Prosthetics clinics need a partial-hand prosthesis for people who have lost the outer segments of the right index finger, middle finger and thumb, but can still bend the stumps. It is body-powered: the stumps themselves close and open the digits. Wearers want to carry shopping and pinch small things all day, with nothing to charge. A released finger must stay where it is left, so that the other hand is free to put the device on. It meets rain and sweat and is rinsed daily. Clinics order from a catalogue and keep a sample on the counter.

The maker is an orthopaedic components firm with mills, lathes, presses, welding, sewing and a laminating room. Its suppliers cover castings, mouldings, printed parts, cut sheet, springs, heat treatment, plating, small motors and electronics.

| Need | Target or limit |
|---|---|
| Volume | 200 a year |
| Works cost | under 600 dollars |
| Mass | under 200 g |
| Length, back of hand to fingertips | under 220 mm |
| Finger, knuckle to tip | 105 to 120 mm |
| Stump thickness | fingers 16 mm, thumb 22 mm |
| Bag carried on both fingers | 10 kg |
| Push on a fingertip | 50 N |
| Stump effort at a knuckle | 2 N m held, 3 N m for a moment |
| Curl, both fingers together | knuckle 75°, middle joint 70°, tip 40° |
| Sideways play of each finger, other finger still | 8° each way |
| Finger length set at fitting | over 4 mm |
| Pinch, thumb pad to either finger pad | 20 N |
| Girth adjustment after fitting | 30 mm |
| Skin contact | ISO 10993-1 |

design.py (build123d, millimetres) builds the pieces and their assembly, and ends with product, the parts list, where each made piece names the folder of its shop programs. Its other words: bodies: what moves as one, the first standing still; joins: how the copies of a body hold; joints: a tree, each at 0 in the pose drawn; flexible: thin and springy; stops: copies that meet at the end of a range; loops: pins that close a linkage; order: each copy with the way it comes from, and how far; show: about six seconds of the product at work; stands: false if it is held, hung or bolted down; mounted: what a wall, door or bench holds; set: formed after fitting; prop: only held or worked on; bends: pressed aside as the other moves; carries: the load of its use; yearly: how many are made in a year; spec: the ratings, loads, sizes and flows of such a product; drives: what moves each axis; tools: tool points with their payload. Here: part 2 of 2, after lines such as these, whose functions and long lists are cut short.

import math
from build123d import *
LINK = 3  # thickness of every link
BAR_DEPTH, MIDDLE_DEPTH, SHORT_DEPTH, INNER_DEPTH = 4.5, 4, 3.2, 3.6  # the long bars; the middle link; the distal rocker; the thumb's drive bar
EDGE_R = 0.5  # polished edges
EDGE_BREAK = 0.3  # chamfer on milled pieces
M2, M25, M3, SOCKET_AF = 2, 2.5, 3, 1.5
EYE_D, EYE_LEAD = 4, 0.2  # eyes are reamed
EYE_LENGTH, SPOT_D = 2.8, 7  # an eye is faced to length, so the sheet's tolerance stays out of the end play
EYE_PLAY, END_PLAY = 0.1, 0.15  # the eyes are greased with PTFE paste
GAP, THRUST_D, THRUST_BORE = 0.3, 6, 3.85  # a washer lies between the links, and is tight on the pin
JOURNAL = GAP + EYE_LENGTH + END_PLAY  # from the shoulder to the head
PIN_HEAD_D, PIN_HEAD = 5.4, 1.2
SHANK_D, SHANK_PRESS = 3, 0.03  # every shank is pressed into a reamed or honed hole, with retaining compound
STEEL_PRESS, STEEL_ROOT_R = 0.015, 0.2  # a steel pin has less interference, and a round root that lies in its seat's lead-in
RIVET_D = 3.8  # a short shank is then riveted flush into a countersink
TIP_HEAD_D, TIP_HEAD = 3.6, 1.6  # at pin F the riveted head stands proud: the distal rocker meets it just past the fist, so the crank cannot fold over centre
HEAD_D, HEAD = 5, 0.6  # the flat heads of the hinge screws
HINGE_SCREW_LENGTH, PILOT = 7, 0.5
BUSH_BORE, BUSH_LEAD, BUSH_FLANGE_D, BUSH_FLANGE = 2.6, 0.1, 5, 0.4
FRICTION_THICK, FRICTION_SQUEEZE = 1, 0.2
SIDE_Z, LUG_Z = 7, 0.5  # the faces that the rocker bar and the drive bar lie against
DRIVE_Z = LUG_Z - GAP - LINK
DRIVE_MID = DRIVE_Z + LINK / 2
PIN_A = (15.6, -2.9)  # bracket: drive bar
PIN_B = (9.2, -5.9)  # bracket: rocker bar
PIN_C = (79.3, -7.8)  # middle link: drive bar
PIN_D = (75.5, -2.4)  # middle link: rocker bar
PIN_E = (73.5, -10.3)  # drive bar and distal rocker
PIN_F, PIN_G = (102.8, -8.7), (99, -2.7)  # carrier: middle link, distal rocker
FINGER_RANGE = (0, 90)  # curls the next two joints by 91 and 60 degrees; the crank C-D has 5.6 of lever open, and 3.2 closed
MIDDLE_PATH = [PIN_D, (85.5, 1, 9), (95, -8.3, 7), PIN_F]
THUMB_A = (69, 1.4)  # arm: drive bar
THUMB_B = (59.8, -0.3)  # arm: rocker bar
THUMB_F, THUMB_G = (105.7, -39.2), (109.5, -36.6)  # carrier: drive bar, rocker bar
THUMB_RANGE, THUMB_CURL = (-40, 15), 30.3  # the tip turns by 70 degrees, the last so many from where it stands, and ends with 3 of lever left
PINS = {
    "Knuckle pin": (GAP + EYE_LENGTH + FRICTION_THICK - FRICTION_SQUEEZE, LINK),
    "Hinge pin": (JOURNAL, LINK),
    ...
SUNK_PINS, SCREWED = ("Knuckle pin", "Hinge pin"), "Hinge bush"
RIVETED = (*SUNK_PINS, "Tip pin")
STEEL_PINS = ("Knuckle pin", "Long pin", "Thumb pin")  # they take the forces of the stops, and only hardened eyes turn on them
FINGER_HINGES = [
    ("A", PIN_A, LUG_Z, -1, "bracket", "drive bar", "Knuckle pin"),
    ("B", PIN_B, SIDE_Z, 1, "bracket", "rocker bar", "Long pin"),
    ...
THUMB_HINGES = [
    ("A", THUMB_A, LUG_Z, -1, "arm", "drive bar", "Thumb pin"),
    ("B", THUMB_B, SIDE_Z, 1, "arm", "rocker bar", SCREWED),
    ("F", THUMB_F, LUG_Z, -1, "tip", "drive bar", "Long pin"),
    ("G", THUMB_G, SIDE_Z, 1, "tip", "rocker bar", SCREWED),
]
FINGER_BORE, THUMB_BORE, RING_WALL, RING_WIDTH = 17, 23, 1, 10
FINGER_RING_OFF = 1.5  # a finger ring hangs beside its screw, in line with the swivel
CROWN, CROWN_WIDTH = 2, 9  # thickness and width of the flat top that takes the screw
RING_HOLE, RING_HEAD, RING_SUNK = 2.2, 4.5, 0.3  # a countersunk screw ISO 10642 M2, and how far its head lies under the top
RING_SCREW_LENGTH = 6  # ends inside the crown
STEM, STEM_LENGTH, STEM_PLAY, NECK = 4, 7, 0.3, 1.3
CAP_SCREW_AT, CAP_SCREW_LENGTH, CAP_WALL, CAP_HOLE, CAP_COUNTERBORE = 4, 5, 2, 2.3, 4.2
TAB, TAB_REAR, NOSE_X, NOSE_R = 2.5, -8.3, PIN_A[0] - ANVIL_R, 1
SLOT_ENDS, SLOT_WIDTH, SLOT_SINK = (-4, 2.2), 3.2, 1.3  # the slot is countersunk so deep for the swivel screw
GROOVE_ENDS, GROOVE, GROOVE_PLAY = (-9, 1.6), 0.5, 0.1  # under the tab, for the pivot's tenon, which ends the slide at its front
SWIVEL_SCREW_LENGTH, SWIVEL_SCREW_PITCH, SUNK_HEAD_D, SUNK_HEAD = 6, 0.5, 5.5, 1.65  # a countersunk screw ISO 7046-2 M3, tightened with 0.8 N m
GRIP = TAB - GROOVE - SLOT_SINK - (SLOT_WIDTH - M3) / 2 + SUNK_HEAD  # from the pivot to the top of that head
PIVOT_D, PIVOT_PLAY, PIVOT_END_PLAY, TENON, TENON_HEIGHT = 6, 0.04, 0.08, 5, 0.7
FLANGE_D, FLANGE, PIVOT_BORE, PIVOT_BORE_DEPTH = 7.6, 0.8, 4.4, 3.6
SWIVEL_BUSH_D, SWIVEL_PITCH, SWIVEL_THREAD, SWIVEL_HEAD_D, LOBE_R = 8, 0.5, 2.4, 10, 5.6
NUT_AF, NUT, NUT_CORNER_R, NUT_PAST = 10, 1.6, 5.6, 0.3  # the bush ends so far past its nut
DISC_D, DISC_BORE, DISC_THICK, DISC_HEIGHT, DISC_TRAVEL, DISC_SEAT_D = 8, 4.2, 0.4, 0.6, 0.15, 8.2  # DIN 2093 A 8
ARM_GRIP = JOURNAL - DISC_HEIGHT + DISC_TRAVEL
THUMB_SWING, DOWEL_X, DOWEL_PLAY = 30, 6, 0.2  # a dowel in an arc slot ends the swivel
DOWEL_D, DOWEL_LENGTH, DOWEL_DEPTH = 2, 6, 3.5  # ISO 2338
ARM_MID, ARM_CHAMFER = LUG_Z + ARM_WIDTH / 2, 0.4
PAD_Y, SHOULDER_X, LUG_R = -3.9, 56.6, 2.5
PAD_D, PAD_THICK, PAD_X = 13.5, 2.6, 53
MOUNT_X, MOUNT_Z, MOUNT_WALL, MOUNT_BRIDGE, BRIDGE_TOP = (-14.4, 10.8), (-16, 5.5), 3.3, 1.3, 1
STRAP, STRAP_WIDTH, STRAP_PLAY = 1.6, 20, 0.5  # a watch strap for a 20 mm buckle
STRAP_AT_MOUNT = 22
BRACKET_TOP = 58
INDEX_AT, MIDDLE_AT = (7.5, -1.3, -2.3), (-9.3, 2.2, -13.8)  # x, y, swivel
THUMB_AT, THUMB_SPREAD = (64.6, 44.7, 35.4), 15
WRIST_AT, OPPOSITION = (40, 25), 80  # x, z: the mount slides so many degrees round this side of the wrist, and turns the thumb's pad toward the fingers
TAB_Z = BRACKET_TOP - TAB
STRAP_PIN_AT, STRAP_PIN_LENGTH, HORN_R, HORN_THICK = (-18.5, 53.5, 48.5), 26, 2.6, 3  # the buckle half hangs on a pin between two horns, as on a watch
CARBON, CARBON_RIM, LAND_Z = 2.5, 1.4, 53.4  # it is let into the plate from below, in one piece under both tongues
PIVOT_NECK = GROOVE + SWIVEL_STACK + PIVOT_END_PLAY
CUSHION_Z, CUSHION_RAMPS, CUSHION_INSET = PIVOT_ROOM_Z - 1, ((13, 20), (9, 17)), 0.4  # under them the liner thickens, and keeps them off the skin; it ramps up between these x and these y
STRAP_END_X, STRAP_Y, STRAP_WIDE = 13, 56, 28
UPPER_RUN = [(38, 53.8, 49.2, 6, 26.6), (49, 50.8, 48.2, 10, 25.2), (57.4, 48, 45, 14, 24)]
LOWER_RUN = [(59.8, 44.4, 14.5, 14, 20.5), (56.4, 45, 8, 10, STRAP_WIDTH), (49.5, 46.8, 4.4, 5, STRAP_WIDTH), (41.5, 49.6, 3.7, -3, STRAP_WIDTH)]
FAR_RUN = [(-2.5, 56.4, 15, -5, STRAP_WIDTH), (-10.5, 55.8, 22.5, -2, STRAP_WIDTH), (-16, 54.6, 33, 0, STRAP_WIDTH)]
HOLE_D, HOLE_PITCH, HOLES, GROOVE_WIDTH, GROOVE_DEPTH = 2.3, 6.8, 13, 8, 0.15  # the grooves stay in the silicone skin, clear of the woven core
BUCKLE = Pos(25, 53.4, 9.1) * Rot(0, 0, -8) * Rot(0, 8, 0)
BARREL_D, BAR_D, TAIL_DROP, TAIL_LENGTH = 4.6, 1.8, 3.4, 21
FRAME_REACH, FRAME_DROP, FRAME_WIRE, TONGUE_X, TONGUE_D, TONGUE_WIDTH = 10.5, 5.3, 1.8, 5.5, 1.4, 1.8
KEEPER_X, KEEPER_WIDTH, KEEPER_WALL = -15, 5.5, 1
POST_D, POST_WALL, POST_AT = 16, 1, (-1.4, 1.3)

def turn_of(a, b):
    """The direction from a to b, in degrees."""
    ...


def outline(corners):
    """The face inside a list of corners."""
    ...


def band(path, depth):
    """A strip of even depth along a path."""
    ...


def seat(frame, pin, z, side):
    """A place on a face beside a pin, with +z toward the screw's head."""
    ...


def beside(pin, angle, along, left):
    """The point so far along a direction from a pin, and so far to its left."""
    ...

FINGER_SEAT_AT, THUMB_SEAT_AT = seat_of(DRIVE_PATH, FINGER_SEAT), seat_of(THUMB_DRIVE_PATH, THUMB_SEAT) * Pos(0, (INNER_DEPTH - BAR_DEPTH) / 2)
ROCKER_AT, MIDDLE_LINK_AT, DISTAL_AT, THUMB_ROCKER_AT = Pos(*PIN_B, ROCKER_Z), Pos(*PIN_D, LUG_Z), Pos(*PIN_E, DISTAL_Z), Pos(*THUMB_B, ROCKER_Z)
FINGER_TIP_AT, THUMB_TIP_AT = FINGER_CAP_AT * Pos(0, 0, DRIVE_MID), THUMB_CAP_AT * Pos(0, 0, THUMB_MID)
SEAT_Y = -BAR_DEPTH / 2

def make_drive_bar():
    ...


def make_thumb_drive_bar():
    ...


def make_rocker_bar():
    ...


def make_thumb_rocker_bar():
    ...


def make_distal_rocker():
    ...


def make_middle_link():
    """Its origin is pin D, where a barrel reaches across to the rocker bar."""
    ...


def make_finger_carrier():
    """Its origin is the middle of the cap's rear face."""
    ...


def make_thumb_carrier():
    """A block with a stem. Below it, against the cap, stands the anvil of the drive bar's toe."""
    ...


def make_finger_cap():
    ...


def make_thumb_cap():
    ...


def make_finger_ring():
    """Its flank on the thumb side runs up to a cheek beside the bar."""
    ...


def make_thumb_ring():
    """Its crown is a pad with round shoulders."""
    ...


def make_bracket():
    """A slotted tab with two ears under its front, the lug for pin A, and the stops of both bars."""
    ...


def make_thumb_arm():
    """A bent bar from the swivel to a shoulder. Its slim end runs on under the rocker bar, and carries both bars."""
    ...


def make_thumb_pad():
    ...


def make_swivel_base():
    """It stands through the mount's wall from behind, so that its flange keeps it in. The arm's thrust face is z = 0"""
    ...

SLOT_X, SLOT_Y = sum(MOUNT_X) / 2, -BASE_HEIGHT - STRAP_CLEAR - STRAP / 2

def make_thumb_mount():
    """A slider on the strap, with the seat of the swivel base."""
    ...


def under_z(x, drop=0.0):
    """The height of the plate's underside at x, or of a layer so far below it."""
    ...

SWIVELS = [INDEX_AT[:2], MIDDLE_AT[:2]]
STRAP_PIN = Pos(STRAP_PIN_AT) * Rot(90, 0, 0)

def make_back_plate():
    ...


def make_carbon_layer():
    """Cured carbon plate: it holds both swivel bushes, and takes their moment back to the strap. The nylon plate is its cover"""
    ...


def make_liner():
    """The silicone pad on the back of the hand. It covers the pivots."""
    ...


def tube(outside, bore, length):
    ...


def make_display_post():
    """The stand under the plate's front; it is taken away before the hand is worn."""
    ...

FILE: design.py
def make_swivel_pivot():
    """A flanged barrel nut; its tenon in the bracket's groove holds it while the screw is tightened. Its top is z = 0."""
    with BuildPart() as pivot:
        Cylinder((PIVOT_D - PIVOT_PLAY) / 2, PIVOT_NECK, align=(Align.CENTER, Align.CENTER, Align.MAX))
        chamfer(pivot.edges().sort_by(Axis.Z)[-1], EYE_LEAD)
        with Locations((0, 0, -PIVOT_NECK)):
            Cylinder(FLANGE_D / 2, FLANGE, align=(Align.CENTER, Align.CENTER, Align.MAX))
        chamfer(pivot.edges().sort_by(Axis.Z)[0], EDGE_BREAK)
        with Locations([(0, side * (TENON + PIVOT_D) / 2) for side in (-1, 1)]):
            Box(PIVOT_D, PIVOT_D, 2 * TENON_HEIGHT, mode=Mode.SUBTRACT)
        with Locations(seat(Pos(), (0, 0), -PIVOT_NECK - FLANGE, -1)):
            CounterBoreHole(M3 / 2, PIVOT_BORE / 2, PIVOT_BORE_DEPTH)
    return pivot.part


def bush(outside, bore, reach, flange_d, flange):
    """A flanged bush; the flange's outer face is z = 0."""
    with BuildPart() as part:
        add(tube(outside, bore, flange + reach))
        chamfer(part.faces().sort_by(Axis.Z)[-1].outer_wire().edges(), BUSH_LEAD)
        add(tube(flange_d, bore, flange))
    return part.part


def shank_d(kind):
    return SHANK_D + (STEEL_PRESS if kind in STEEL_PINS else SHANK_PRESS)


def shoulder_pin(kind, end=None, extra=0.0):
    """A pin with a plain round head. Its shoulder is z = 0, and its shank points down. end: the corners of a riveted end, in place of the lead-in. extra: more shank, to be riveted."""
    journal, shank = PINS[kind]
    slim, stout, top = shank_d(kind) / 2, (EYE_D - EYE_PLAY) / 2, journal + PIN_HEAD
    end = end or [(slim, EDGE_BREAK - shank - extra), (slim - EDGE_BREAK, -shank - extra)]
    root = (slim, 0, STEEL_ROOT_R) if kind in STEEL_PINS else (slim, 0)
    head = [(0, top), (PIN_HEAD_D / 2 - EDGE_BREAK, top), (PIN_HEAD_D / 2, top - EDGE_BREAK), (PIN_HEAD_D / 2, journal)]
    with BuildPart() as pin:
        with BuildSketch(Plane.XZ):
            add(outline([*head, (stout, journal), (stout, BUSH_LEAD), (stout - BUSH_LEAD, 0), root, *end, (0, end[-1][1])]))
        revolve(axis=Axis.Z)
    return pin.part


def sunk_rivet(kind):
    """A pin as set flush into its countersink."""
    slim, shank = shank_d(kind) / 2, PINS[kind][1]
    return shoulder_pin(kind, [(slim, RIVET_D / 2 - slim - shank), (RIVET_D / 2, -shank)])


def make_knuckle_pin():
    return sunk_rivet("Knuckle pin")


def make_hinge_pin():
    return sunk_rivet("Hinge pin")


def make_tip_pin():
    """As set, with a raised head on the carrier."""
    shank = PINS["Tip pin"][1]
    rim, end = TIP_HEAD_D / 2, -shank - TIP_HEAD
    return shoulder_pin("Tip pin", [(shank_d("Tip pin") / 2, -shank), (rim, -shank), (rim, end, EDGE_R)])


def make_long_pin():
    """Over two diameters of its shank are pressed in, so it is not riveted."""
    return shoulder_pin("Long pin")


def make_thumb_pin():
    """A long pin with room for a friction washer under its head."""
    return shoulder_pin("Thumb pin")


HINGE_BUSH = (EYE_D - EYE_PLAY, BUSH_BORE, JOURNAL + PILOT, BUSH_FLANGE_D, BUSH_FLANGE)
SWIVEL_BUSH = (SWIVEL_BUSH_D, PIVOT_D, CARBON + NUT + NUT_PAST, SWIVEL_HEAD_D, TAB_Z - LAND_Z)


def make_hinge_bush():
    return bush(*HINGE_BUSH)


def make_swivel_bush():
    return bush(*SWIVEL_BUSH)


def make_swivel_nut():
    with BuildPart() as nut:
        with BuildSketch():
            RegularPolygon(NUT_AF / 2, 6, major_radius=False)
            Circle(NUT_CORNER_R, mode=Mode.INTERSECT)
            Circle(SWIVEL_BUSH_D / 2, mode=Mode.SUBTRACT)
        extrude(amount=NUT)
    return nut.part


def make_thrust_washer():
    return tube(THRUST_D, THRUST_BORE, GAP)


def make_friction_washer():
    """Drawn free; the pin's head squeezes it."""
    return tube(THRUST_D, THRUST_BORE, FRICTION_THICK)


def make_disc_spring():
    """Drawn free; the bush's flange squeezes it by its travel."""
    with BuildPart() as disc:
        with BuildSketch(Plane.XZ):
            Polygon((DISC_D / 2, 0), (DISC_D / 2, DISC_THICK), (DISC_BORE / 2, DISC_HEIGHT), (DISC_BORE / 2, DISC_HEIGHT - DISC_THICK), align=None)
        revolve(axis=Axis.Z)
    return disc.part


def dowel(length):
    with BuildPart() as pin:  # ISO 2338
        Cylinder(DOWEL_D / 2, length, align=(Align.CENTER, Align.CENTER, Align.MIN))
        chamfer(pin.edges().filter_by(GeomType.CIRCLE), 0.2)
    return pin.part


def make_stop_dowel():
    return dowel(DOWEL_LENGTH)


def make_strap_pin():
    return dowel(STRAP_PIN_LENGTH)


def screw_blank(d, length, head):
    """A standard screw without its drive; head: its outline from the shank upward."""
    with BuildPart() as screw:
        with BuildSketch(Plane.XZ):
            add(outline([(0, -length), (0.4 * d, -length), (d / 2, 0.1 * d - length), *head, (0, head[-1][1])]))
        revolve(axis=Axis.Z)
    return screw.part


def socket_screw(d, length, head, key):
    with BuildPart() as screw:
        add(screw_blank(d, length, head))
        with BuildSketch(Plane.XY.offset(head[-1][1])):
            RegularPolygon(key / 2, 6, major_radius=False)
        extrude(amount=-1, mode=Mode.SUBTRACT)
    return screw.part


def cross_screw(d, length, head, span, depth):
    with BuildPart() as screw:
        add(screw_blank(d, length, head))
        top = head[-1][1]
        for plane in (Plane.XZ, Plane.YZ):
            with BuildSketch(plane):
                Polygon((-span / 2, top), (-0.4, top - depth), (0.4, top - depth), (span / 2, top), align=None)
            extrude(amount=0.3, both=True, mode=Mode.SUBTRACT)
    return screw.part


def wafer_screw(d, length):
    return cross_screw(d, length, [(d / 2, 0), (HEAD_D / 2, 0), (HEAD_D / 2, HEAD - 0.2), (HEAD_D / 2 - 0.2, HEAD)], 1.1 * d, 1)


def make_hinge_screw():
    return wafer_screw(M25, HINGE_SCREW_LENGTH)


def make_ring_screw():
    return socket_screw(M2, RING_SCREW_LENGTH, [(M2 / 2, (M2 - RING_HEAD) / 2), (RING_HEAD / 2, 0)], 1.3)  # ISO 10642 M2


def make_cap_screw():
    return socket_screw(M2, CAP_SCREW_LENGTH, [(M2 / 2, 0), (1.9, 0), (1.9, 1.8), (1.75, 2)], SOCKET_AF)  # ISO 4762 M2


def make_swivel_screw():
    rim = SUNK_HEAD_D / 2
    return cross_screw(M3, SWIVEL_SCREW_LENGTH, [(M3 / 2, -SUNK_HEAD), (rim, rim - M3 / 2 - SUNK_HEAD), (rim, -0.2), (rim - 0.2, 0)], 2.9, 1.7)  # ISO 7046-2 M3


def finger_frame(x, y, swivel):
    return Pos(x, y, BRACKET_TOP) * Rot(0, 0, swivel - 90) * Rot(90, 0, 0)


FINGERS = [finger_frame(*INDEX_AT), finger_frame(*MIDDLE_AT)]
MOUNT = Pos(THUMB_AT) * Rot(0, 0, THUMB_SPREAD - 90)
THUMB = MOUNT * Pos(0, 0, -ARM_MID)


def on_plate(*xs):
    return [(x, STRAP_Y, under_z(x, STRAP / 2), 0, STRAP_WIDE) for x in xs]


def on_line(place, heading, points, width=STRAP_WIDTH):
    return [(*(place * Pos(p)).position, heading, width) for p in points]


BUCKLE_HEADING = turn_of(tuple(BUCKLE.position), tuple((BUCKLE * Pos(1, 0)).position))
LONG_RUN = [*on_plate(STRAP_END_X, 17, 21, 25), *UPPER_RUN, *on_line(MOUNT, THUMB_SPREAD, [(SLOT_X, SLOT_Y, z) for z in (3, -3, -9, -13, MOUNT_Z[0])], STRAP_AT_MOUNT), *LOWER_RUN, *on_line(BUCKLE, BUCKLE_HEADING, [(x, 0, -TAIL_DROP) for x in (FRAME_REACH, TONGUE_X, -2, -10, -18, -TAIL_LENGTH)])]

SHORT_RUN = [*on_line(BUCKLE, BUCKLE_HEADING, [(-1.5, 0, 0), (-7, 0, 0), (-13, 0, 0), (-19, 0, 0)]), *FAR_RUN, *on_line(Pos(STRAP_PIN_AT), 0, [(0.4, 0, -6), (0, 0, -1.5)])]


class Run:
    """The course of a strap through its stations. Lengths along it count from the first."""

    def __init__(self, stations):
        self.stations, self.line = stations, Edge.make_spline([Vector(s[:3]) for s in stations])
        self.length = self.line.length
        self.marks = [self.along(s[:3]) for s in stations]

    def along(self, point):
        return self.line.param_at_point(point) * self.length

    def section(self, at):
        """The plane across the strap, with its x along the width, and that width."""
        k = min(max(sum(mark <= at for mark in self.marks), 1), len(self.marks) - 1)
        share = (at - self.marks[k - 1]) / (self.marks[k] - self.marks[k - 1])
        heading, width = (a + (b - a) * share for a, b in zip(self.stations[k - 1][3:], self.stations[k][3:]))
        across, way = Vector(0, 1).rotate(Axis.Z, heading), self.line % (at / self.length)
        return Plane(self.line @ (at / self.length), x_dir=across, z_dir=way - across * way.dot(across)), width

    def body(self, start, end, thick=STRAP, width=None, lift=0.0):
        steps = round((end - start) / 4)
        with BuildPart() as part:
            for k in range(steps + 1):
                plane, full = self.section(start + (end - start) * k / steps)
                with BuildSketch(plane):
                    with Locations((0, lift)):
                        Rectangle(width or full, thick)
            loft()
        return part.part


def make_long_strap():
    """The punched half: from the plate through the thumb mount and the buckle into the keeper."""
    run = Run(LONG_RUN)
    tongue = run.along((BUCKLE * Pos(TONGUE_X, 0, -TAIL_DROP)).position)
    holes = [tongue - k * HOLE_PITCH for k in range(-1, HOLES - 1)]
    with BuildPart() as strap:
        add(run.body(0, run.length))
        for side in (-1, 1):
            add(run.body(holes[-1] - HOLE_PITCH, holes[0] + HOLE_PITCH, 1, GROOVE_WIDTH, side * (STRAP / 2 + 0.5 - GROOVE_DEPTH)), mode=Mode.SUBTRACT)
        with Locations([run.section(at)[0].location for at in holes]):
            Cylinder(HOLE_D / 2, 2 * STRAP, rotation=(90, 0, 0), mode=Mode.SUBTRACT)
    return strap.part


def make_short_strap():
    """The buckle half: from the eye round the spring bar to the eye round the strap pin."""
    run = Run(SHORT_RUN)
    with BuildPart() as strap:
        add(run.body(0, run.length))
        with Locations(BUCKLE * Rot(90, 0, 0)):
            Cylinder(BARREL_D / 2, STRAP_WIDTH + 0.1)
            Cylinder(BAR_D / 2 + 0.05, 2 * STRAP_WIDTH, mode=Mode.SUBTRACT)
            Box(BARREL_D + 1, BARREL_D + 1, TONGUE_WIDTH + 0.7, mode=Mode.SUBTRACT)
        with Locations(STRAP_PIN):
            Cylinder(BARREL_D / 2, STRAP_WIDTH + 0.1)
            Cylinder(BAR_D / 2 + 0.05, 2 * STRAP_WIDTH, mode=Mode.SUBTRACT)
    return strap.part


def make_keeper():
    inside = (STRAP_WIDTH + 0.2, TAIL_DROP + STRAP)
    with BuildPart() as keeper:
        with BuildSketch(Plane.YZ):
            RectangleRounded(inside[0] + 2 * KEEPER_WALL, inside[1] + 2 * KEEPER_WALL, KEEPER_WALL + 0.3)
            RectangleRounded(*inside, 0.3, mode=Mode.SUBTRACT)
        extrude(amount=KEEPER_WIDTH / 2, both=True)
    return keeper.part


def make_buckle():
    """The frame with its spring bar, for a 20 mm watch strap; X runs from that bar to the far one."""
    reach, half = math.hypot(FRAME_REACH, FRAME_DROP), STRAP_WIDTH / 2 + 0.2 + FRAME_WIRE / 2
    with BuildPart() as buckle:
        with BuildLine() as path:
            FilletPolyline((-1, -half), (reach, -half), (reach, half), (-1, half), radius=1.5)
        with BuildSketch(Plane(path.line @ 0, z_dir=(1, 0, 0))):
            Circle(FRAME_WIRE / 2)
        sweep(path=path.line)
        with Locations((0, -half), (0, half)):
            Cylinder(BAR_D, FRAME_WIRE + 0.2, rotation=(90, 0, 0))
        Cylinder(BAR_D / 2, 2 * half, rotation=(90, 0, 0))
    return buckle.part


def make_tongue():
    low = -FRAME_DROP - (FRAME_WIRE + TONGUE_D) / 2
    with BuildPart() as tongue:
        with BuildSketch(Plane.XZ):
            add(band([(1, 0), (TONGUE_X, 0, 2), (TONGUE_X, low, 2), (FRAME_REACH + 0.8, low)], TONGUE_D))
            Circle(BARREL_D / 2 - 0.2)
            Circle(BAR_D / 2 + 0.05, mode=Mode.SUBTRACT)
        extrude(amount=TONGUE_WIDTH / 2, both=True)
    return tongue.part


DIGITS = {"index": (FINGERS[0], FINGER_HINGES), "middle": (FINGERS[1], FINGER_HINGES), "thumb": (THUMB, THUMB_HINGES)}
HINGES = [(digit, letter, seat(frame, pin, z, side), fast, eyed, kind) for digit, (frame, hinges) in DIGITS.items() for letter, pin, z, side, fast, eyed, kind in hinges]
SHOULDERS = {kind: [h[2] for h in HINGES if h[5] == kind] for kind in (*PINS, SCREWED)}
PIVOTS = [f * Rot(-90, 0, 0) * Pos(0, 0, GROOVE - TAB) for f in FINGERS]
THUMB_PIVOT = MOUNT * Rot(-90, 0, 0)
HINGE_FLANGES = [place * Pos(0, 0, JOURNAL + BUSH_FLANGE) for place in (*SHOULDERS[SCREWED], THUMB_PIVOT)]  # where the screws' heads bear
FRICTION_SEATS = [place * Pos(0, 0, GAP + EYE_LENGTH - FRICTION_SQUEEZE) for place in (*SHOULDERS["Knuckle pin"], *SHOULDERS["Thumb pin"])]
RING_SEATS = [*[f * FINGER_SEAT_AT for f in FINGERS], THUMB * THUMB_SEAT_AT]
CAPS = [*[f * FINGER_TIP_AT for f in FINGERS], THUMB * THUMB_TIP_AT]
CAP_SCREWS = [seat(c, (CAP_SCREW_AT, 0), side * (STEM / 2 + CAP_WALL), side) for c, side in zip(CAPS, (1, 1, -1))]
OVER = Rot(180, 0, 0)


def ring_place(ring_seat, bore, off=0.0):
    return ring_seat * Pos(0, SEAT_Y - CROWN - bore / 2, off) * Rot(0, 90, 0)


if __name__ == "__main__":
    bracket, drive, rocker, middle, distal = make_bracket(), make_drive_bar(), make_rocker_bar(), make_middle_link(), make_distal_rocker()
    carrier, finger_cap, finger_ring = make_finger_carrier(), make_finger_cap(), make_finger_ring()
    knuckle_pin, hinge_pin, tip_pin, long_pin = make_knuckle_pin(), make_hinge_pin(), make_tip_pin(), make_long_pin()
    hinge_screw, hinge_bush, thrust_washer, friction_washer = make_hinge_screw(), make_hinge_bush(), make_thrust_washer(), make_friction_washer()
    pivot, swivel_bush, swivel_nut, swivel_screw = make_swivel_pivot(), make_swivel_bush(), make_swivel_nut(), make_swivel_screw()
    ring_screw, cap_screw = make_ring_screw(), make_cap_screw()
    assembly = Compound(children=[
        make_back_plate(),  # Back plate-1
        make_carbon_layer(),  # Carbon layer-1
        make_liner(),  # Liner-1
        make_long_strap(),  # Long strap-1
        make_short_strap(),  # Short strap-1
        STRAP_PIN * Pos(0, 0, -STRAP_PIN_LENGTH / 2) * make_strap_pin(),  # Strap pin-1
        BUCKLE * Rot(0, math.degrees(math.atan2(FRAME_DROP, FRAME_REACH)), 0) * make_buckle(),  # Buckle-1
        BUCKLE * make_tongue(),  # Buckle tongue-1
        BUCKLE * Pos(KEEPER_X, 0, -TAIL_DROP / 2) * make_keeper(),  # Keeper-1
        MOUNT * make_thumb_mount(),  # Thumb mount-1
        THUMB_PIVOT * make_swivel_base(),  # Swivel base-1
        THUMB_PIVOT * Pos(DOWEL_X, 0, -DOWEL_DEPTH) * make_stop_dowel(),  # Stop dowel-1
        THUMB_PIVOT * Pos(0, 0, ARM_GRIP) * make_disc_spring(),  # Disc spring-1
        Pos(POST_AT) * make_display_post(),  # Display post-1
        *[f * bracket for f in FINGERS],  # Bracket
        *[place * drive for place in RING_SEATS[:2]],  # Drive bar
        *[f * ROCKER_AT * rocker for f in FINGERS],  # Rocker bar
        *[f * MIDDLE_LINK_AT * middle for f in FINGERS],  # Middle link
        *[f * DISTAL_AT * distal for f in FINGERS],  # Distal rocker
        *[place * carrier for place in CAPS[:2]],  # Finger carrier
        *[place * finger_cap for place in CAPS[:2]],  # Finger cap
        *[ring_place(place, FINGER_BORE, FINGER_RING_OFF) * finger_ring for place in RING_SEATS[:2]],  # Finger ring
        THUMB * make_thumb_arm(),  # Thumb arm-1
        MOUNT * Pos(PAD_X, PAD_Y) * Rot(-90, 0, 0) * make_thumb_pad(),  # Thumb pad-1
        RING_SEATS[2] * make_thumb_drive_bar(),  # Thumb drive bar-1
        THUMB * THUMB_ROCKER_AT * make_thumb_rocker_bar(),  # Thumb rocker bar-1
        CAPS[2] * make_thumb_carrier(),  # Thumb carrier-1
        CAPS[2] * make_thumb_cap(),  # Thumb cap-1
        ring_place(RING_SEATS[2], THUMB_BORE) * make_thumb_ring(),  # Thumb ring-1
        *[place * hinge_screw for place in HINGE_FLANGES],  # Hinge screw
        *[place * OVER * hinge_bush for place in HINGE_FLANGES],  # Hinge bush
        *[place * knuckle_pin for place in SHOULDERS["Knuckle pin"]],  # Knuckle pin
        *[place * hinge_pin for place in SHOULDERS["Hinge pin"]],  # Hinge pin
        *[place * tip_pin for place in SHOULDERS["Tip pin"]],  # Tip pin
        *[place * long_pin for place in SHOULDERS["Long pin"]],  # Long pin
        SHOULDERS["Thumb pin"][0] * make_thumb_pin(),  # Thumb pin-1
        *[place * friction_washer for place in FRICTION_SEATS],  # Friction washer
        *[h[2] * thrust_washer for h in HINGES],  # Thrust washer
        *[place * Pos(0, BAR_DEPTH / 2 - RING_SUNK) * Rot(-90, 0, 0) * ring_screw for place in RING_SEATS],  # Ring screw
        *[place * cap_screw for place in CAP_SCREWS],  # Cap screw
        *[place * pivot for place in PIVOTS],  # Swivel pivot
        *[Pos(*place, TAB_Z) * OVER * swivel_bush for place in SWIVELS],  # Swivel bush
        *[Pos(*place, LAND_Z - CARBON) * OVER * swivel_nut for place in SWIVELS],  # Swivel nut
        *[place * Pos(0, 0, GRIP) * swivel_screw for place in PIVOTS],  # Swivel screw
    ])


def at(frame, pin=(0, 0), z=DRIVE_MID):
    return list((frame * Pos(*pin, z)).position)


def way(frame, x, y, z):
    """A direction of that frame."""
    return list((frame * Pos(x, y, z)).position - frame.position)


def pin_copy(k):
    """The pin or bush of the kth hinge."""
    kind = HINGES[k][5]
    return f"{kind}-{sum(h[5] == kind for h in HINGES[:k + 1])}"


def hinge_copies(k):
    """All that is fast at the kth hinge: its pin and washer, with a knuckle's friction washer or a bush's screw."""
    kind, n = pin_copy(k).split("-")
    return [pin_copy(k), f"Thrust washer-{k + 1}", *{"Knuckle pin": [f"Friction washer-{n}"], "Thumb pin": ["Friction washer-3"], SCREWED: [f"Hinge screw-{n}"]}.get(kind, [])]


def link_body(digit, link, *copies):
    """A link with the pins, screws and washers that are fast in it."""
    return {f"{digit} {link}": [*copies, *[copy for k, h in enumerate(HINGES) if h[0] == digit and h[3] == link for copy in hinge_copies(k)]]}


def hinge(name, on, moves, frame, pin, **more):
    return {"name": name, "type": "hinge", "on": on, "moves": moves, "at": at(frame, pin), "axis": way(frame, 0, 0, -1), **more}


def put(copy, frame=Pos(), direction=(0, 0, 1), travel=15):
    return {"put": [copy], "from": way(frame, *direction), "travel": travel}


def pinned(digit, link, first, *more):
    """A link, built aside: a pin or bush goes through each eye, and its washer keeps it there."""
    steps = []
    for k, (owner, _, place, _, eyed, kind) in enumerate(HINGES):
        if (owner, eyed) == (digit, link):
            pin, washer, *others = hinge_copies(k)
            steps += [put(copy, place, travel=6) for copy in others if kind != SCREWED] + [put(pin, place, travel=12), put(washer, place, (0, 0, -1), 10)]
    return {"group": f"{digit} {link}", "steps": [{"put": [first]}, *steps, *more]}


def ringed(n, ring_copy):
    return [put(ring_copy, RING_SEATS[n - 1], (0, -1, 0), 8), put(f"Ring screw-{n}", RING_SEATS[n - 1], (0, 1, 0), 9)]


def capped(n, cap_copy):
    return [put(cap_copy, CAPS[n - 1], (1, 0, 0), 12), put(f"Cap screw-{n}", CAP_SCREWS[n - 1], travel=9)]


def pivoted(n):
    return [put(f"Swivel bush-{n}", travel=8), *[put(f"{kind}-{n}", direction=(0, 0, -1), travel=10) for kind in ("Swivel nut", "Swivel pivot")]]


bodies, joints, loops, stops, order = {"hand": ["Back plate-1"], "post": ["Display post-1"]}, [], [], [], []
SWIVEL_RANGE = {"index": [-9, 28.5], "middle": [-15, 9], "thumb": [-THUMB_SWING, THUMB_SWING]}  # inward a finger meets its neighbour, outward its bracket meets a stop
FITTING_RANGE = [-0.5, -SLOT_ENDS[0]]  # set with the swivel screw loose
for n, (digit, frame) in enumerate(zip(("index", "middle"), FINGERS), 1):
    bodies |= {f"{digit} pivot": [f"Swivel pivot-{n}", f"Swivel screw-{n}"]}
    bodies |= link_body(digit, "bracket", f"Bracket-{n}")
    bodies |= link_body(digit, "drive bar", f"Drive bar-{n}", f"Finger ring-{n}", f"Ring screw-{n}")
    bodies |= link_body(digit, "rocker bar", f"Rocker bar-{n}")
    bodies |= link_body(digit, "middle link", f"Middle link-{n}")
    bodies |= link_body(digit, "distal rocker", f"Distal rocker-{n}")
    bodies |= link_body(digit, "tip", f"Finger carrier-{n}", f"Finger cap-{n}", f"Cap screw-{n}")
    joints += [
        {"name": f"{digit} swivel", "type": "hinge", "on": "hand", "moves": f"{digit} pivot", "at": at(frame, z=0), "axis": [0, 0, 1], "range": SWIVEL_RANGE[digit], "holds_by": "hand"},  # the stump steers it
        {"name": f"{digit} fitting", "type": "slide", "on": f"{digit} pivot", "moves": f"{digit} bracket", "at": at(frame, z=0), "axis": way(frame, 1, 0, 0), "range": FITTING_RANGE, "holds_by": [f"Swivel screw-{n}", f"Bracket-{n}"]},
        hinge(f"{digit} knuckle", f"{digit} bracket", f"{digit} drive bar", frame, PIN_A, range=list(FINGER_RANGE), holds_by=[f"Friction washer-{n}", f"Drive bar-{n}"]),  # the stump closes and opens it by the closed ring
        hinge(f"{digit} middle joint", f"{digit} drive bar", f"{digit} middle link", frame, PIN_C),
        hinge(f"{digit} rocker", f"{digit} middle link", f"{digit} rocker bar", frame, PIN_D),
        hinge(f"{digit} distal rocker", f"{digit} drive bar", f"{digit} distal rocker", frame, PIN_E),
        hinge(f"{digit} tip joint", f"{digit} middle link", f"{digit} tip", frame, PIN_F),
    ]
    loops += [{"between": [f"{digit} {a}", f"{digit} {b}"], "at": at(frame, pin, z), "axis": way(frame, 0, 0, -1)} for a, b, pin, z in (("bracket", "rocker bar", PIN_B, SIDE_Z), ("distal rocker", "tip", PIN_G, DRIVE_Z))]
    stops += [{"joint": f"{digit} knuckle", "at": angle, "between": [f"{bar}-{n}", f"Bracket-{n}"]} for angle, bar in zip(FINGER_RANGE, ("Rocker bar", "Drive bar"))]
    stops += [{"joint": f"{digit} fitting", "at": end, "between": [f"Bracket-{n}", copy]} for end, copy in zip(FITTING_RANGE, (f"Swivel pivot-{n}", f"Swivel screw-{n}"))]
    stops += [{"joint": f"{digit} swivel", "at": max(SWIVEL_RANGE[digit], key=abs), "between": [f"Bracket-{n}", "Back plate-1"]}]
    order += [
        pinned(digit, "drive bar", f"Drive bar-{n}", *ringed(n, f"Finger ring-{n}")),
        pinned(digit, "rocker bar", f"Rocker bar-{n}"),
        pinned(digit, "distal rocker", f"Distal rocker-{n}"),
        pinned(digit, "middle link", f"Middle link-{n}"),
        {"group": f"{digit} rocker and middle link", "steps": [{"put": [f"@{digit} middle link"]}, put(f"@{digit} rocker bar", frame, travel=10)]},
        {"group": digit, "steps": [  # each pin is pressed home to its shoulder, and a short one is riveted before the next link goes on
            {"put": [f"Bracket-{n}"]}, put(f"@{digit} drive bar", frame, (0, 0, -1), 15), put(f"@{digit} rocker and middle link", frame, travel=15),
            put(f"Finger carrier-{n}", frame, (0, 0, -1), 15), put(f"@{digit} distal rocker", frame, (0, 0, -1), 10), *capped(n, f"Finger cap-{n}")]},
    ]
bodies |= {"thumb mount": ["Thumb mount-1", "Swivel base-1", "Stop dowel-1", "Disc spring-1", f"Hinge bush-{len(HINGE_FLANGES)}", f"Hinge screw-{len(HINGE_FLANGES)}"]}
bodies |= link_body("thumb", "arm", "Thumb arm-1", "Thumb pad-1")
bodies |= link_body("thumb", "drive bar", "Thumb drive bar-1", "Thumb ring-1", "Ring screw-3")
bodies |= link_body("thumb", "rocker bar", "Thumb rocker bar-1")
bodies |= link_body("thumb", "tip", "Thumb carrier-1", "Thumb cap-1", "Cap screw-3")
joints += [
    # The mount is slid along the strap, which bends through its slot, and grips there; its path is taken as a circle
    {"name": "thumb opposition", "type": "hinge", "on": "hand", "moves": "thumb mount", "at": [WRIST_AT[0], THUMB_AT[1], WRIST_AT[1]], "axis": [0, 1, 0], "range": [0, OPPOSITION], "holds_by": ["Thumb mount-1", "Long strap-1"]},
    {"name": "thumb swivel", "type": "hinge", "on": "thumb mount", "moves": "thumb arm", "at": at(MOUNT, z=0), "axis": way(MOUNT, 0, 1, 0), "range": SWIVEL_RANGE["thumb"], "holds_by": ["Disc spring-1", "Thumb arm-1"]},
    hinge("thumb knuckle", "thumb arm", "thumb drive bar", THUMB, THUMB_A, range=list(THUMB_RANGE), holds_by=["Friction washer-3", "Thumb drive bar-1"]),
    hinge("thumb rocker", "thumb arm", "thumb rocker bar", THUMB, THUMB_B),
    hinge("thumb tip joint", "thumb drive bar", "thumb tip", THUMB, THUMB_F),
    {"name": "stand", "type": "slide", "on": "hand", "moves": "post", "at": [*POST_AT, 0], "axis": [-1, 0, 0], "range": [0, 60], "loose": True},  # no joint of the hand: it is lifted off its post
]
loops += [{"between": ["thumb rocker bar", "thumb tip"], "at": at(THUMB, THUMB_G, SIDE_Z), "axis": way(THUMB, 0, 0, -1)}]
stops += [{"joint": "thumb knuckle", "at": angle, "between": ["Thumb drive bar-1", copy]} for angle, copy in zip(THUMB_RANGE, ("Thumb arm-1", "Thumb carrier-1"))]
stops += [{"joint": "thumb swivel", "at": angle, "between": ["Thumb arm-1", "Stop dowel-1"]} for angle in SWIVEL_RANGE["thumb"]]
order += [
    pinned("thumb", "drive bar", "Thumb drive bar-1", *ringed(3, "Thumb ring-1")),
    pinned("thumb", "rocker bar", "Thumb rocker bar-1"),
    {"group": "thumb", "steps": [
        {"put": ["Thumb arm-1"]}, put("@thumb drive bar", THUMB, (0, 0, -1), 25), put("Thumb carrier-1", THUMB, travel=12), *capped(3, "Thumb cap-1"),
        put("@thumb rocker bar", THUMB, travel=10), *[put(f"Hinge screw-{n}", THUMB, travel=9) for n in (1, 2)], put("Thumb pad-1", THUMB, (0, -1, 0), 6)]},
    {"group": "base", "steps": [{"put": ["Swivel base-1"]}, put("Stop dowel-1", THUMB_PIVOT, travel=6)]},
    {"group": "mount", "steps": [{"put": ["Thumb mount-1"]}, put("@base", THUMB_PIVOT, (0, 0, -1), 12)]},
    {"put": ["Back plate-1"]}, put("Carbon layer-1", direction=(0, 0, -1), travel=6), *pivoted(1), *pivoted(2),
    {"put": ["Short strap-1", "Buckle-1", "Buckle tongue-1", "Keeper-1"], "from": [0, 0, -1], "travel": 10},
    put("Strap pin-1", direction=(0, 1, 0), travel=30),
    {"put": ["Long strap-1"], "in_place": "threaded"},
    {"put": ["@mount"], "along": "Long strap-1"},
    {"put": ["Liner-1"], "path": [[0, 0, -8], [0, -80, 0]]},
    put("@middle"), put("Swivel screw-2", travel=9), put("@index"), put("Swivel screw-1", travel=9),
    *[put(copy, THUMB_PIVOT, travel=12) for copy in ("@thumb", "Disc spring-1", f"Hinge bush-{len(HINGE_FLANGES)}", f"Hinge screw-{len(HINGE_FLANGES)}")],
    put("Display post-1", direction=(0, 0, -1), travel=20),
]

LINKS = {  # the copy of each link that a pin is fast in
    **{(digit, link): f"{piece}-{n}" for n, digit in enumerate(("index", "middle"), 1) for link, piece in (("bracket", "Bracket"), ("drive bar", "Drive bar"), ("middle link", "Middle link"), ("tip", "Finger carrier"))},
    ("thumb", "arm"): "Thumb arm-1", ("thumb", "tip"): "Thumb carrier-1",
}
RATED_KG, KNUCKLE_NM = 10, 2
HOOK = Pos(*beside(MIDDLE_PATH[1][:2], turn_of(*MIDDLE_PATH[1:3]), 4, -MIDDLE_DEPTH / 2), LUG_Z + LINK / 2)  # a handle lies in the bow of the middle links, on their palm side
STEEL = {"material": "stainless steel 304", "finish": "polished stainless steel"}
HARD_STEEL = {"material": "stainless steel 420", "finish": "polished stainless steel"}  # bought soft, and hardened in a vacuum like a pair of forceps: it stays bright; bars, brackets and thumb arm have 42 HRC, and yield at 1100 MPa
SHEET_STEEL = STEEL
LINK_STEEL = STEEL  # the milled links and rings, the swivel pivots and the knuckle pins are cut from bright 304 bar, cold-drawn to +C800 of EN 10088-3, which yields at 500 MPa
PIN_METAL = {"material": "nickel silver", "finish": "polished nickel"}  # the hinge and tip pins: half-hard rod, as in the hinges of spectacles: it yields at 400 MPa, takes a rivet head, and does not gall in stainless eyes
BRONZE = {"material": "phosphor bronze", "finish": "bronze"}
NYLON = {"material": "PA12", "finish": "white paint"}
BUCKLE_HALF = "silicone watch strap 20 x 1.6 with a woven polyester core, buckle half 70 long, with lug eye, buckle and keeper"


def made(name, kind):
    return {name: {"folder": name.lower().replace(" ", "_"), **kind}}


def wafer(d, pitch, length):
    name = f"wafer head screw M{d} x {length}, cross recess, head {HEAD_D} x {HEAD}, stainless, with threadlocker patch"
    return {"bought": name, **STEEL, "threads": [{"male": True, "d": d, "pitch": pitch, "from": [0, 0, 0], "to": [0, 0, -length]}]}


product = {
    "name": "Body-powered prosthesis for two fingers and a thumb",
    "yearly": 200,
    "pieces": {
        **made("Back plate", NYLON), **made("Thumb mount", NYLON), **made("Finger cap", NYLON), **made("Thumb cap", NYLON),
        **made("Thumb pad", {"material": "PA12", "finish": "#b4b4b0 paint"}),
        **made("Carbon layer", {"material": "phenolic laminate", "finish": "black plastic"}),
        **made("Liner", {"material": "silicone", "finish": "#b4bacb rubber"}),
        **made("Bracket", HARD_STEEL), **made("Drive bar", HARD_STEEL), **made("Rocker bar", HARD_STEEL), **made("Thumb drive bar", HARD_STEEL), **made("Distal rocker", SHEET_STEEL), **made("Thumb rocker bar", SHEET_STEEL),
        **made("Middle link", LINK_STEEL), **made("Thumb arm", HARD_STEEL), **made("Finger ring", LINK_STEEL), **made("Thumb ring", LINK_STEEL),
        **made("Finger carrier", STEEL), **made("Swivel pivot", LINK_STEEL), **made("Thumb carrier", STEEL),
        **made("Knuckle pin", {**LINK_STEEL, "set": True}), **made("Hinge pin", {**PIN_METAL, "set": True}), **made("Tip pin", {**PIN_METAL, "set": True}),
        **made("Thumb pin", HARD_STEEL), **made("Long pin", HARD_STEEL),  # 50 HRC like a stainless dowel, so harder than the eyes that turn on it
        **made("Hinge bush", BRONZE), **made("Swivel bush", BRONZE), **made("Swivel base", BRONZE),
        "Thrust washer": {"bought": f"plastic shim washer {THRUST_BORE} x {THRUST_D} x {GAP}, black acetal", "material": "acetal (POM)", "finish": "dark grey plastic", "grams": 0.007},
        "Friction washer": {"bought": f"polyurethane washer {THRUST_BORE} x {THRUST_D} x {FRICTION_THICK}, 90 Shore A", "material": "TPE", "finish": "black rubber", "grams": 0.02},
        "Disc spring": {"bought": "disc spring DIN 2093 A, 8 x 4.2 x 0.4, 210 N, stainless", "material": "stainless spring steel 301", "finish": "stainless steel", "grams": 0.11, "flexible": True},
        "Display post": {"bought": f"white acrylic tube {POST_D} x {POST_WALL}, {CUSHION_Z:.0f} long, as a display stand", "material": "acrylic", "finish": "#e4e2d4 plastic", "grams": 2.6, "prop": True},  # the hand rests on it, and does not hold it
        "Stop dowel": {"bought": f"ISO2338 {DOWEL_D}x{DOWEL_LENGTH}", **STEEL},
        "Strap pin": {"bought": f"ISO2338 {DOWEL_D}x{STRAP_PIN_LENGTH}", **STEEL},
        "Hinge screw": wafer(M25, 0.45, HINGE_SCREW_LENGTH),
        "Swivel nut": {"bought": "thin panel nut M8 x 0.5, 10 across flats, 1.6 thick, stainless", **STEEL, "threads": [{"male": False, "d": SWIVEL_BUSH_D, "pitch": SWIVEL_PITCH, "from": [0, 0, 0], "to": [0, 0, NUT]}]},
        "Swivel screw": {"bought": f"countersunk screw ISO 7046-2 M{M3} x {SWIVEL_SCREW_LENGTH}, cross recess, stainless A2-70, with threadlocker patch", **STEEL,
                         "threads": [{"male": True, "d": M3, "pitch": SWIVEL_SCREW_PITCH, "from": [0, 0, -SUNK_HEAD], "to": [0, 0, -SWIVEL_SCREW_LENGTH]}]},
        "Ring screw": {"bought": f"ISO10642 M2x{RING_SCREW_LENGTH}", **STEEL},
        "Cap screw": {"bought": f"ISO4762 M2x{CAP_SCREW_LENGTH}", **STEEL},
        "Long strap": {"bought": "silicone sport watch strap XL with a woven polyester core, punched half 140 long, tapered 28 to 20 x 1.6", "material": "silicone", "finish": "#85857f rubber", "grams": 5.2},
        "Short strap": {"bought": BUCKLE_HALF, "material": "silicone", "finish": "#85857f rubber", "grams": 2.9},
        "Keeper": {"bought": BUCKLE_HALF, "material": "silicone", "finish": "#85857f rubber", "grams": 0.3},
        "Buckle": {"bought": BUCKLE_HALF, **STEEL, "grams": 1.6},
        "Buckle tongue": {"bought": BUCKLE_HALF, **STEEL, "grams": 0.3},
    },
    "bodies": bodies,
    "joins": [  # every screw is also set with removable threadlocker
        ["Carbon layer-1", "Back plate-1", "glue"], ["Thumb pad-1", "Thumb arm-1", "glue"], ["Swivel base-1", "Thumb mount-1", "glue"], ["Strap pin-1", "Back plate-1", "glue"],
        *[[f"Swivel bush-{n}", "Carbon layer-1", "glue"] for n in (1, 2)],  # the bond fills the hole's play, and holds the bush while its nut is drawn
        *[[pin_copy(k), LINKS[h[0], h[3]], "stake" if h[5] in RIVETED else "press"] for k, h in enumerate(HINGES) if h[5] in PINS],
        ["Stop dowel-1", "Swivel base-1", "press"],  # m6 in a reamed H7 hole
        ["Long strap-1", "Back plate-1", "sew"], ["Liner-1", "Back plate-1", "sew"],  # one seam through the row of holes, its thread undrawn
        ["Short strap-1", "Strap pin-1", "press"],  # its closed eye is stretched on the pin
        ["Liner-1", "Back plate-1", "snap"],  # its holes stretch over the studs
        *[[f"Thrust washer-{k + 1}", pin_copy(k), "press"] for k in range(len(HINGES))],
        *[[f"Friction washer-{n}", f"Knuckle pin-{n}", "press"] for n in (1, 2)], ["Friction washer-3", "Thumb pin-1", "press"],
    ],
    "joints": joints,
    "loops": loops,
    "stops": stops,
    "bends": [["Long strap-1", "Thumb mount-1"], ["Long strap-1", "Swivel base-1"]],  # the mount's slot, one wall of which is the base's flange, straightens the strap as it slides
    "drives": [],  # body-powered, without motor, cell or cable: each stump moves its digit by the ring
    "order": order,
    "stands": False,
    "mounted": ["Liner-1"],  # it is worn: the liner lies on the back of the hand, and the strap holds it there
    "tools": [{"on": "Middle link-1", "at": list((FINGERS[0] * HOOK).position), "payload_kg": RATED_KG}],
    # Pinch: 25 N on a pad at 29 degrees takes 3.1 N m from the stump. The rocker bar carries 170 N.
    # Hook: the rated bag hangs in the bow of both middle links, just ahead of pins C. With the fingers bent by 30 degrees each stump holds 1.8 N m.
    # With the fingers open, each rocker bar lies on its stop and pries on pin B. The bracket's hardened tab takes the moment on to the swivel and the carbon.
    "carries": [{"on": ["Middle link-1", "Middle link-2"], "newtons": round(9.81 * RATED_KG), "way": [0, 0, 1]}],

    "spec": {
        "grams": 164,
        "size": [195, 125, None],
        "loads": [
            {"on": "Finger cap-1", "newtons": 50, "way": way(CAPS[0], -1, 0, 0)},
            {"joint": "index knuckle", "newton_metres": KNUCKLE_NM},
            {"on": "Strap pin-1", "newtons": round(9.81 * RATED_KG / 2), "way": [0, 0, -1]},
        ],
    },
    "show": [
        {"move": {"stand": 58}, "seconds": 0.3},
        {"move": {"index swivel": 12, "middle swivel": -10, "thumb knuckle": -38, "thumb swivel": -15}, "seconds": 0.6},
        {"move": {"index swivel": 0, "middle swivel": 2, "index knuckle": 84, "middle knuckle": 84, "thumb knuckle": 12, "thumb swivel": 0}, "seconds": 1.2},
        {"move": {"middle swivel": 0, "index knuckle": 2, "middle knuckle": 2, "thumb knuckle": -38}, "seconds": 0.9},
        {"move": {"thumb opposition": 78, "thumb swivel": 23}, "seconds": 0.8},
        {"move": {"index knuckle": 28.7, "middle knuckle": 22, "thumb knuckle": -28}, "seconds": 0.9},
        {"move": {"index knuckle": 2, "index swivel": 8, "middle swivel": 8, "thumb swivel": 28, "middle knuckle": 18}, "seconds": 0.6},
        {"move": {"middle knuckle": 30.8, "thumb knuckle": -26}, "seconds": 0.5},
        {"move": {"middle swivel": 0, "index swivel": 0, "index knuckle": 0, "middle knuckle": 0, "thumb swivel": 0, "thumb opposition": 0, "thumb knuckle": 0}, "seconds": 1},
    ],
}
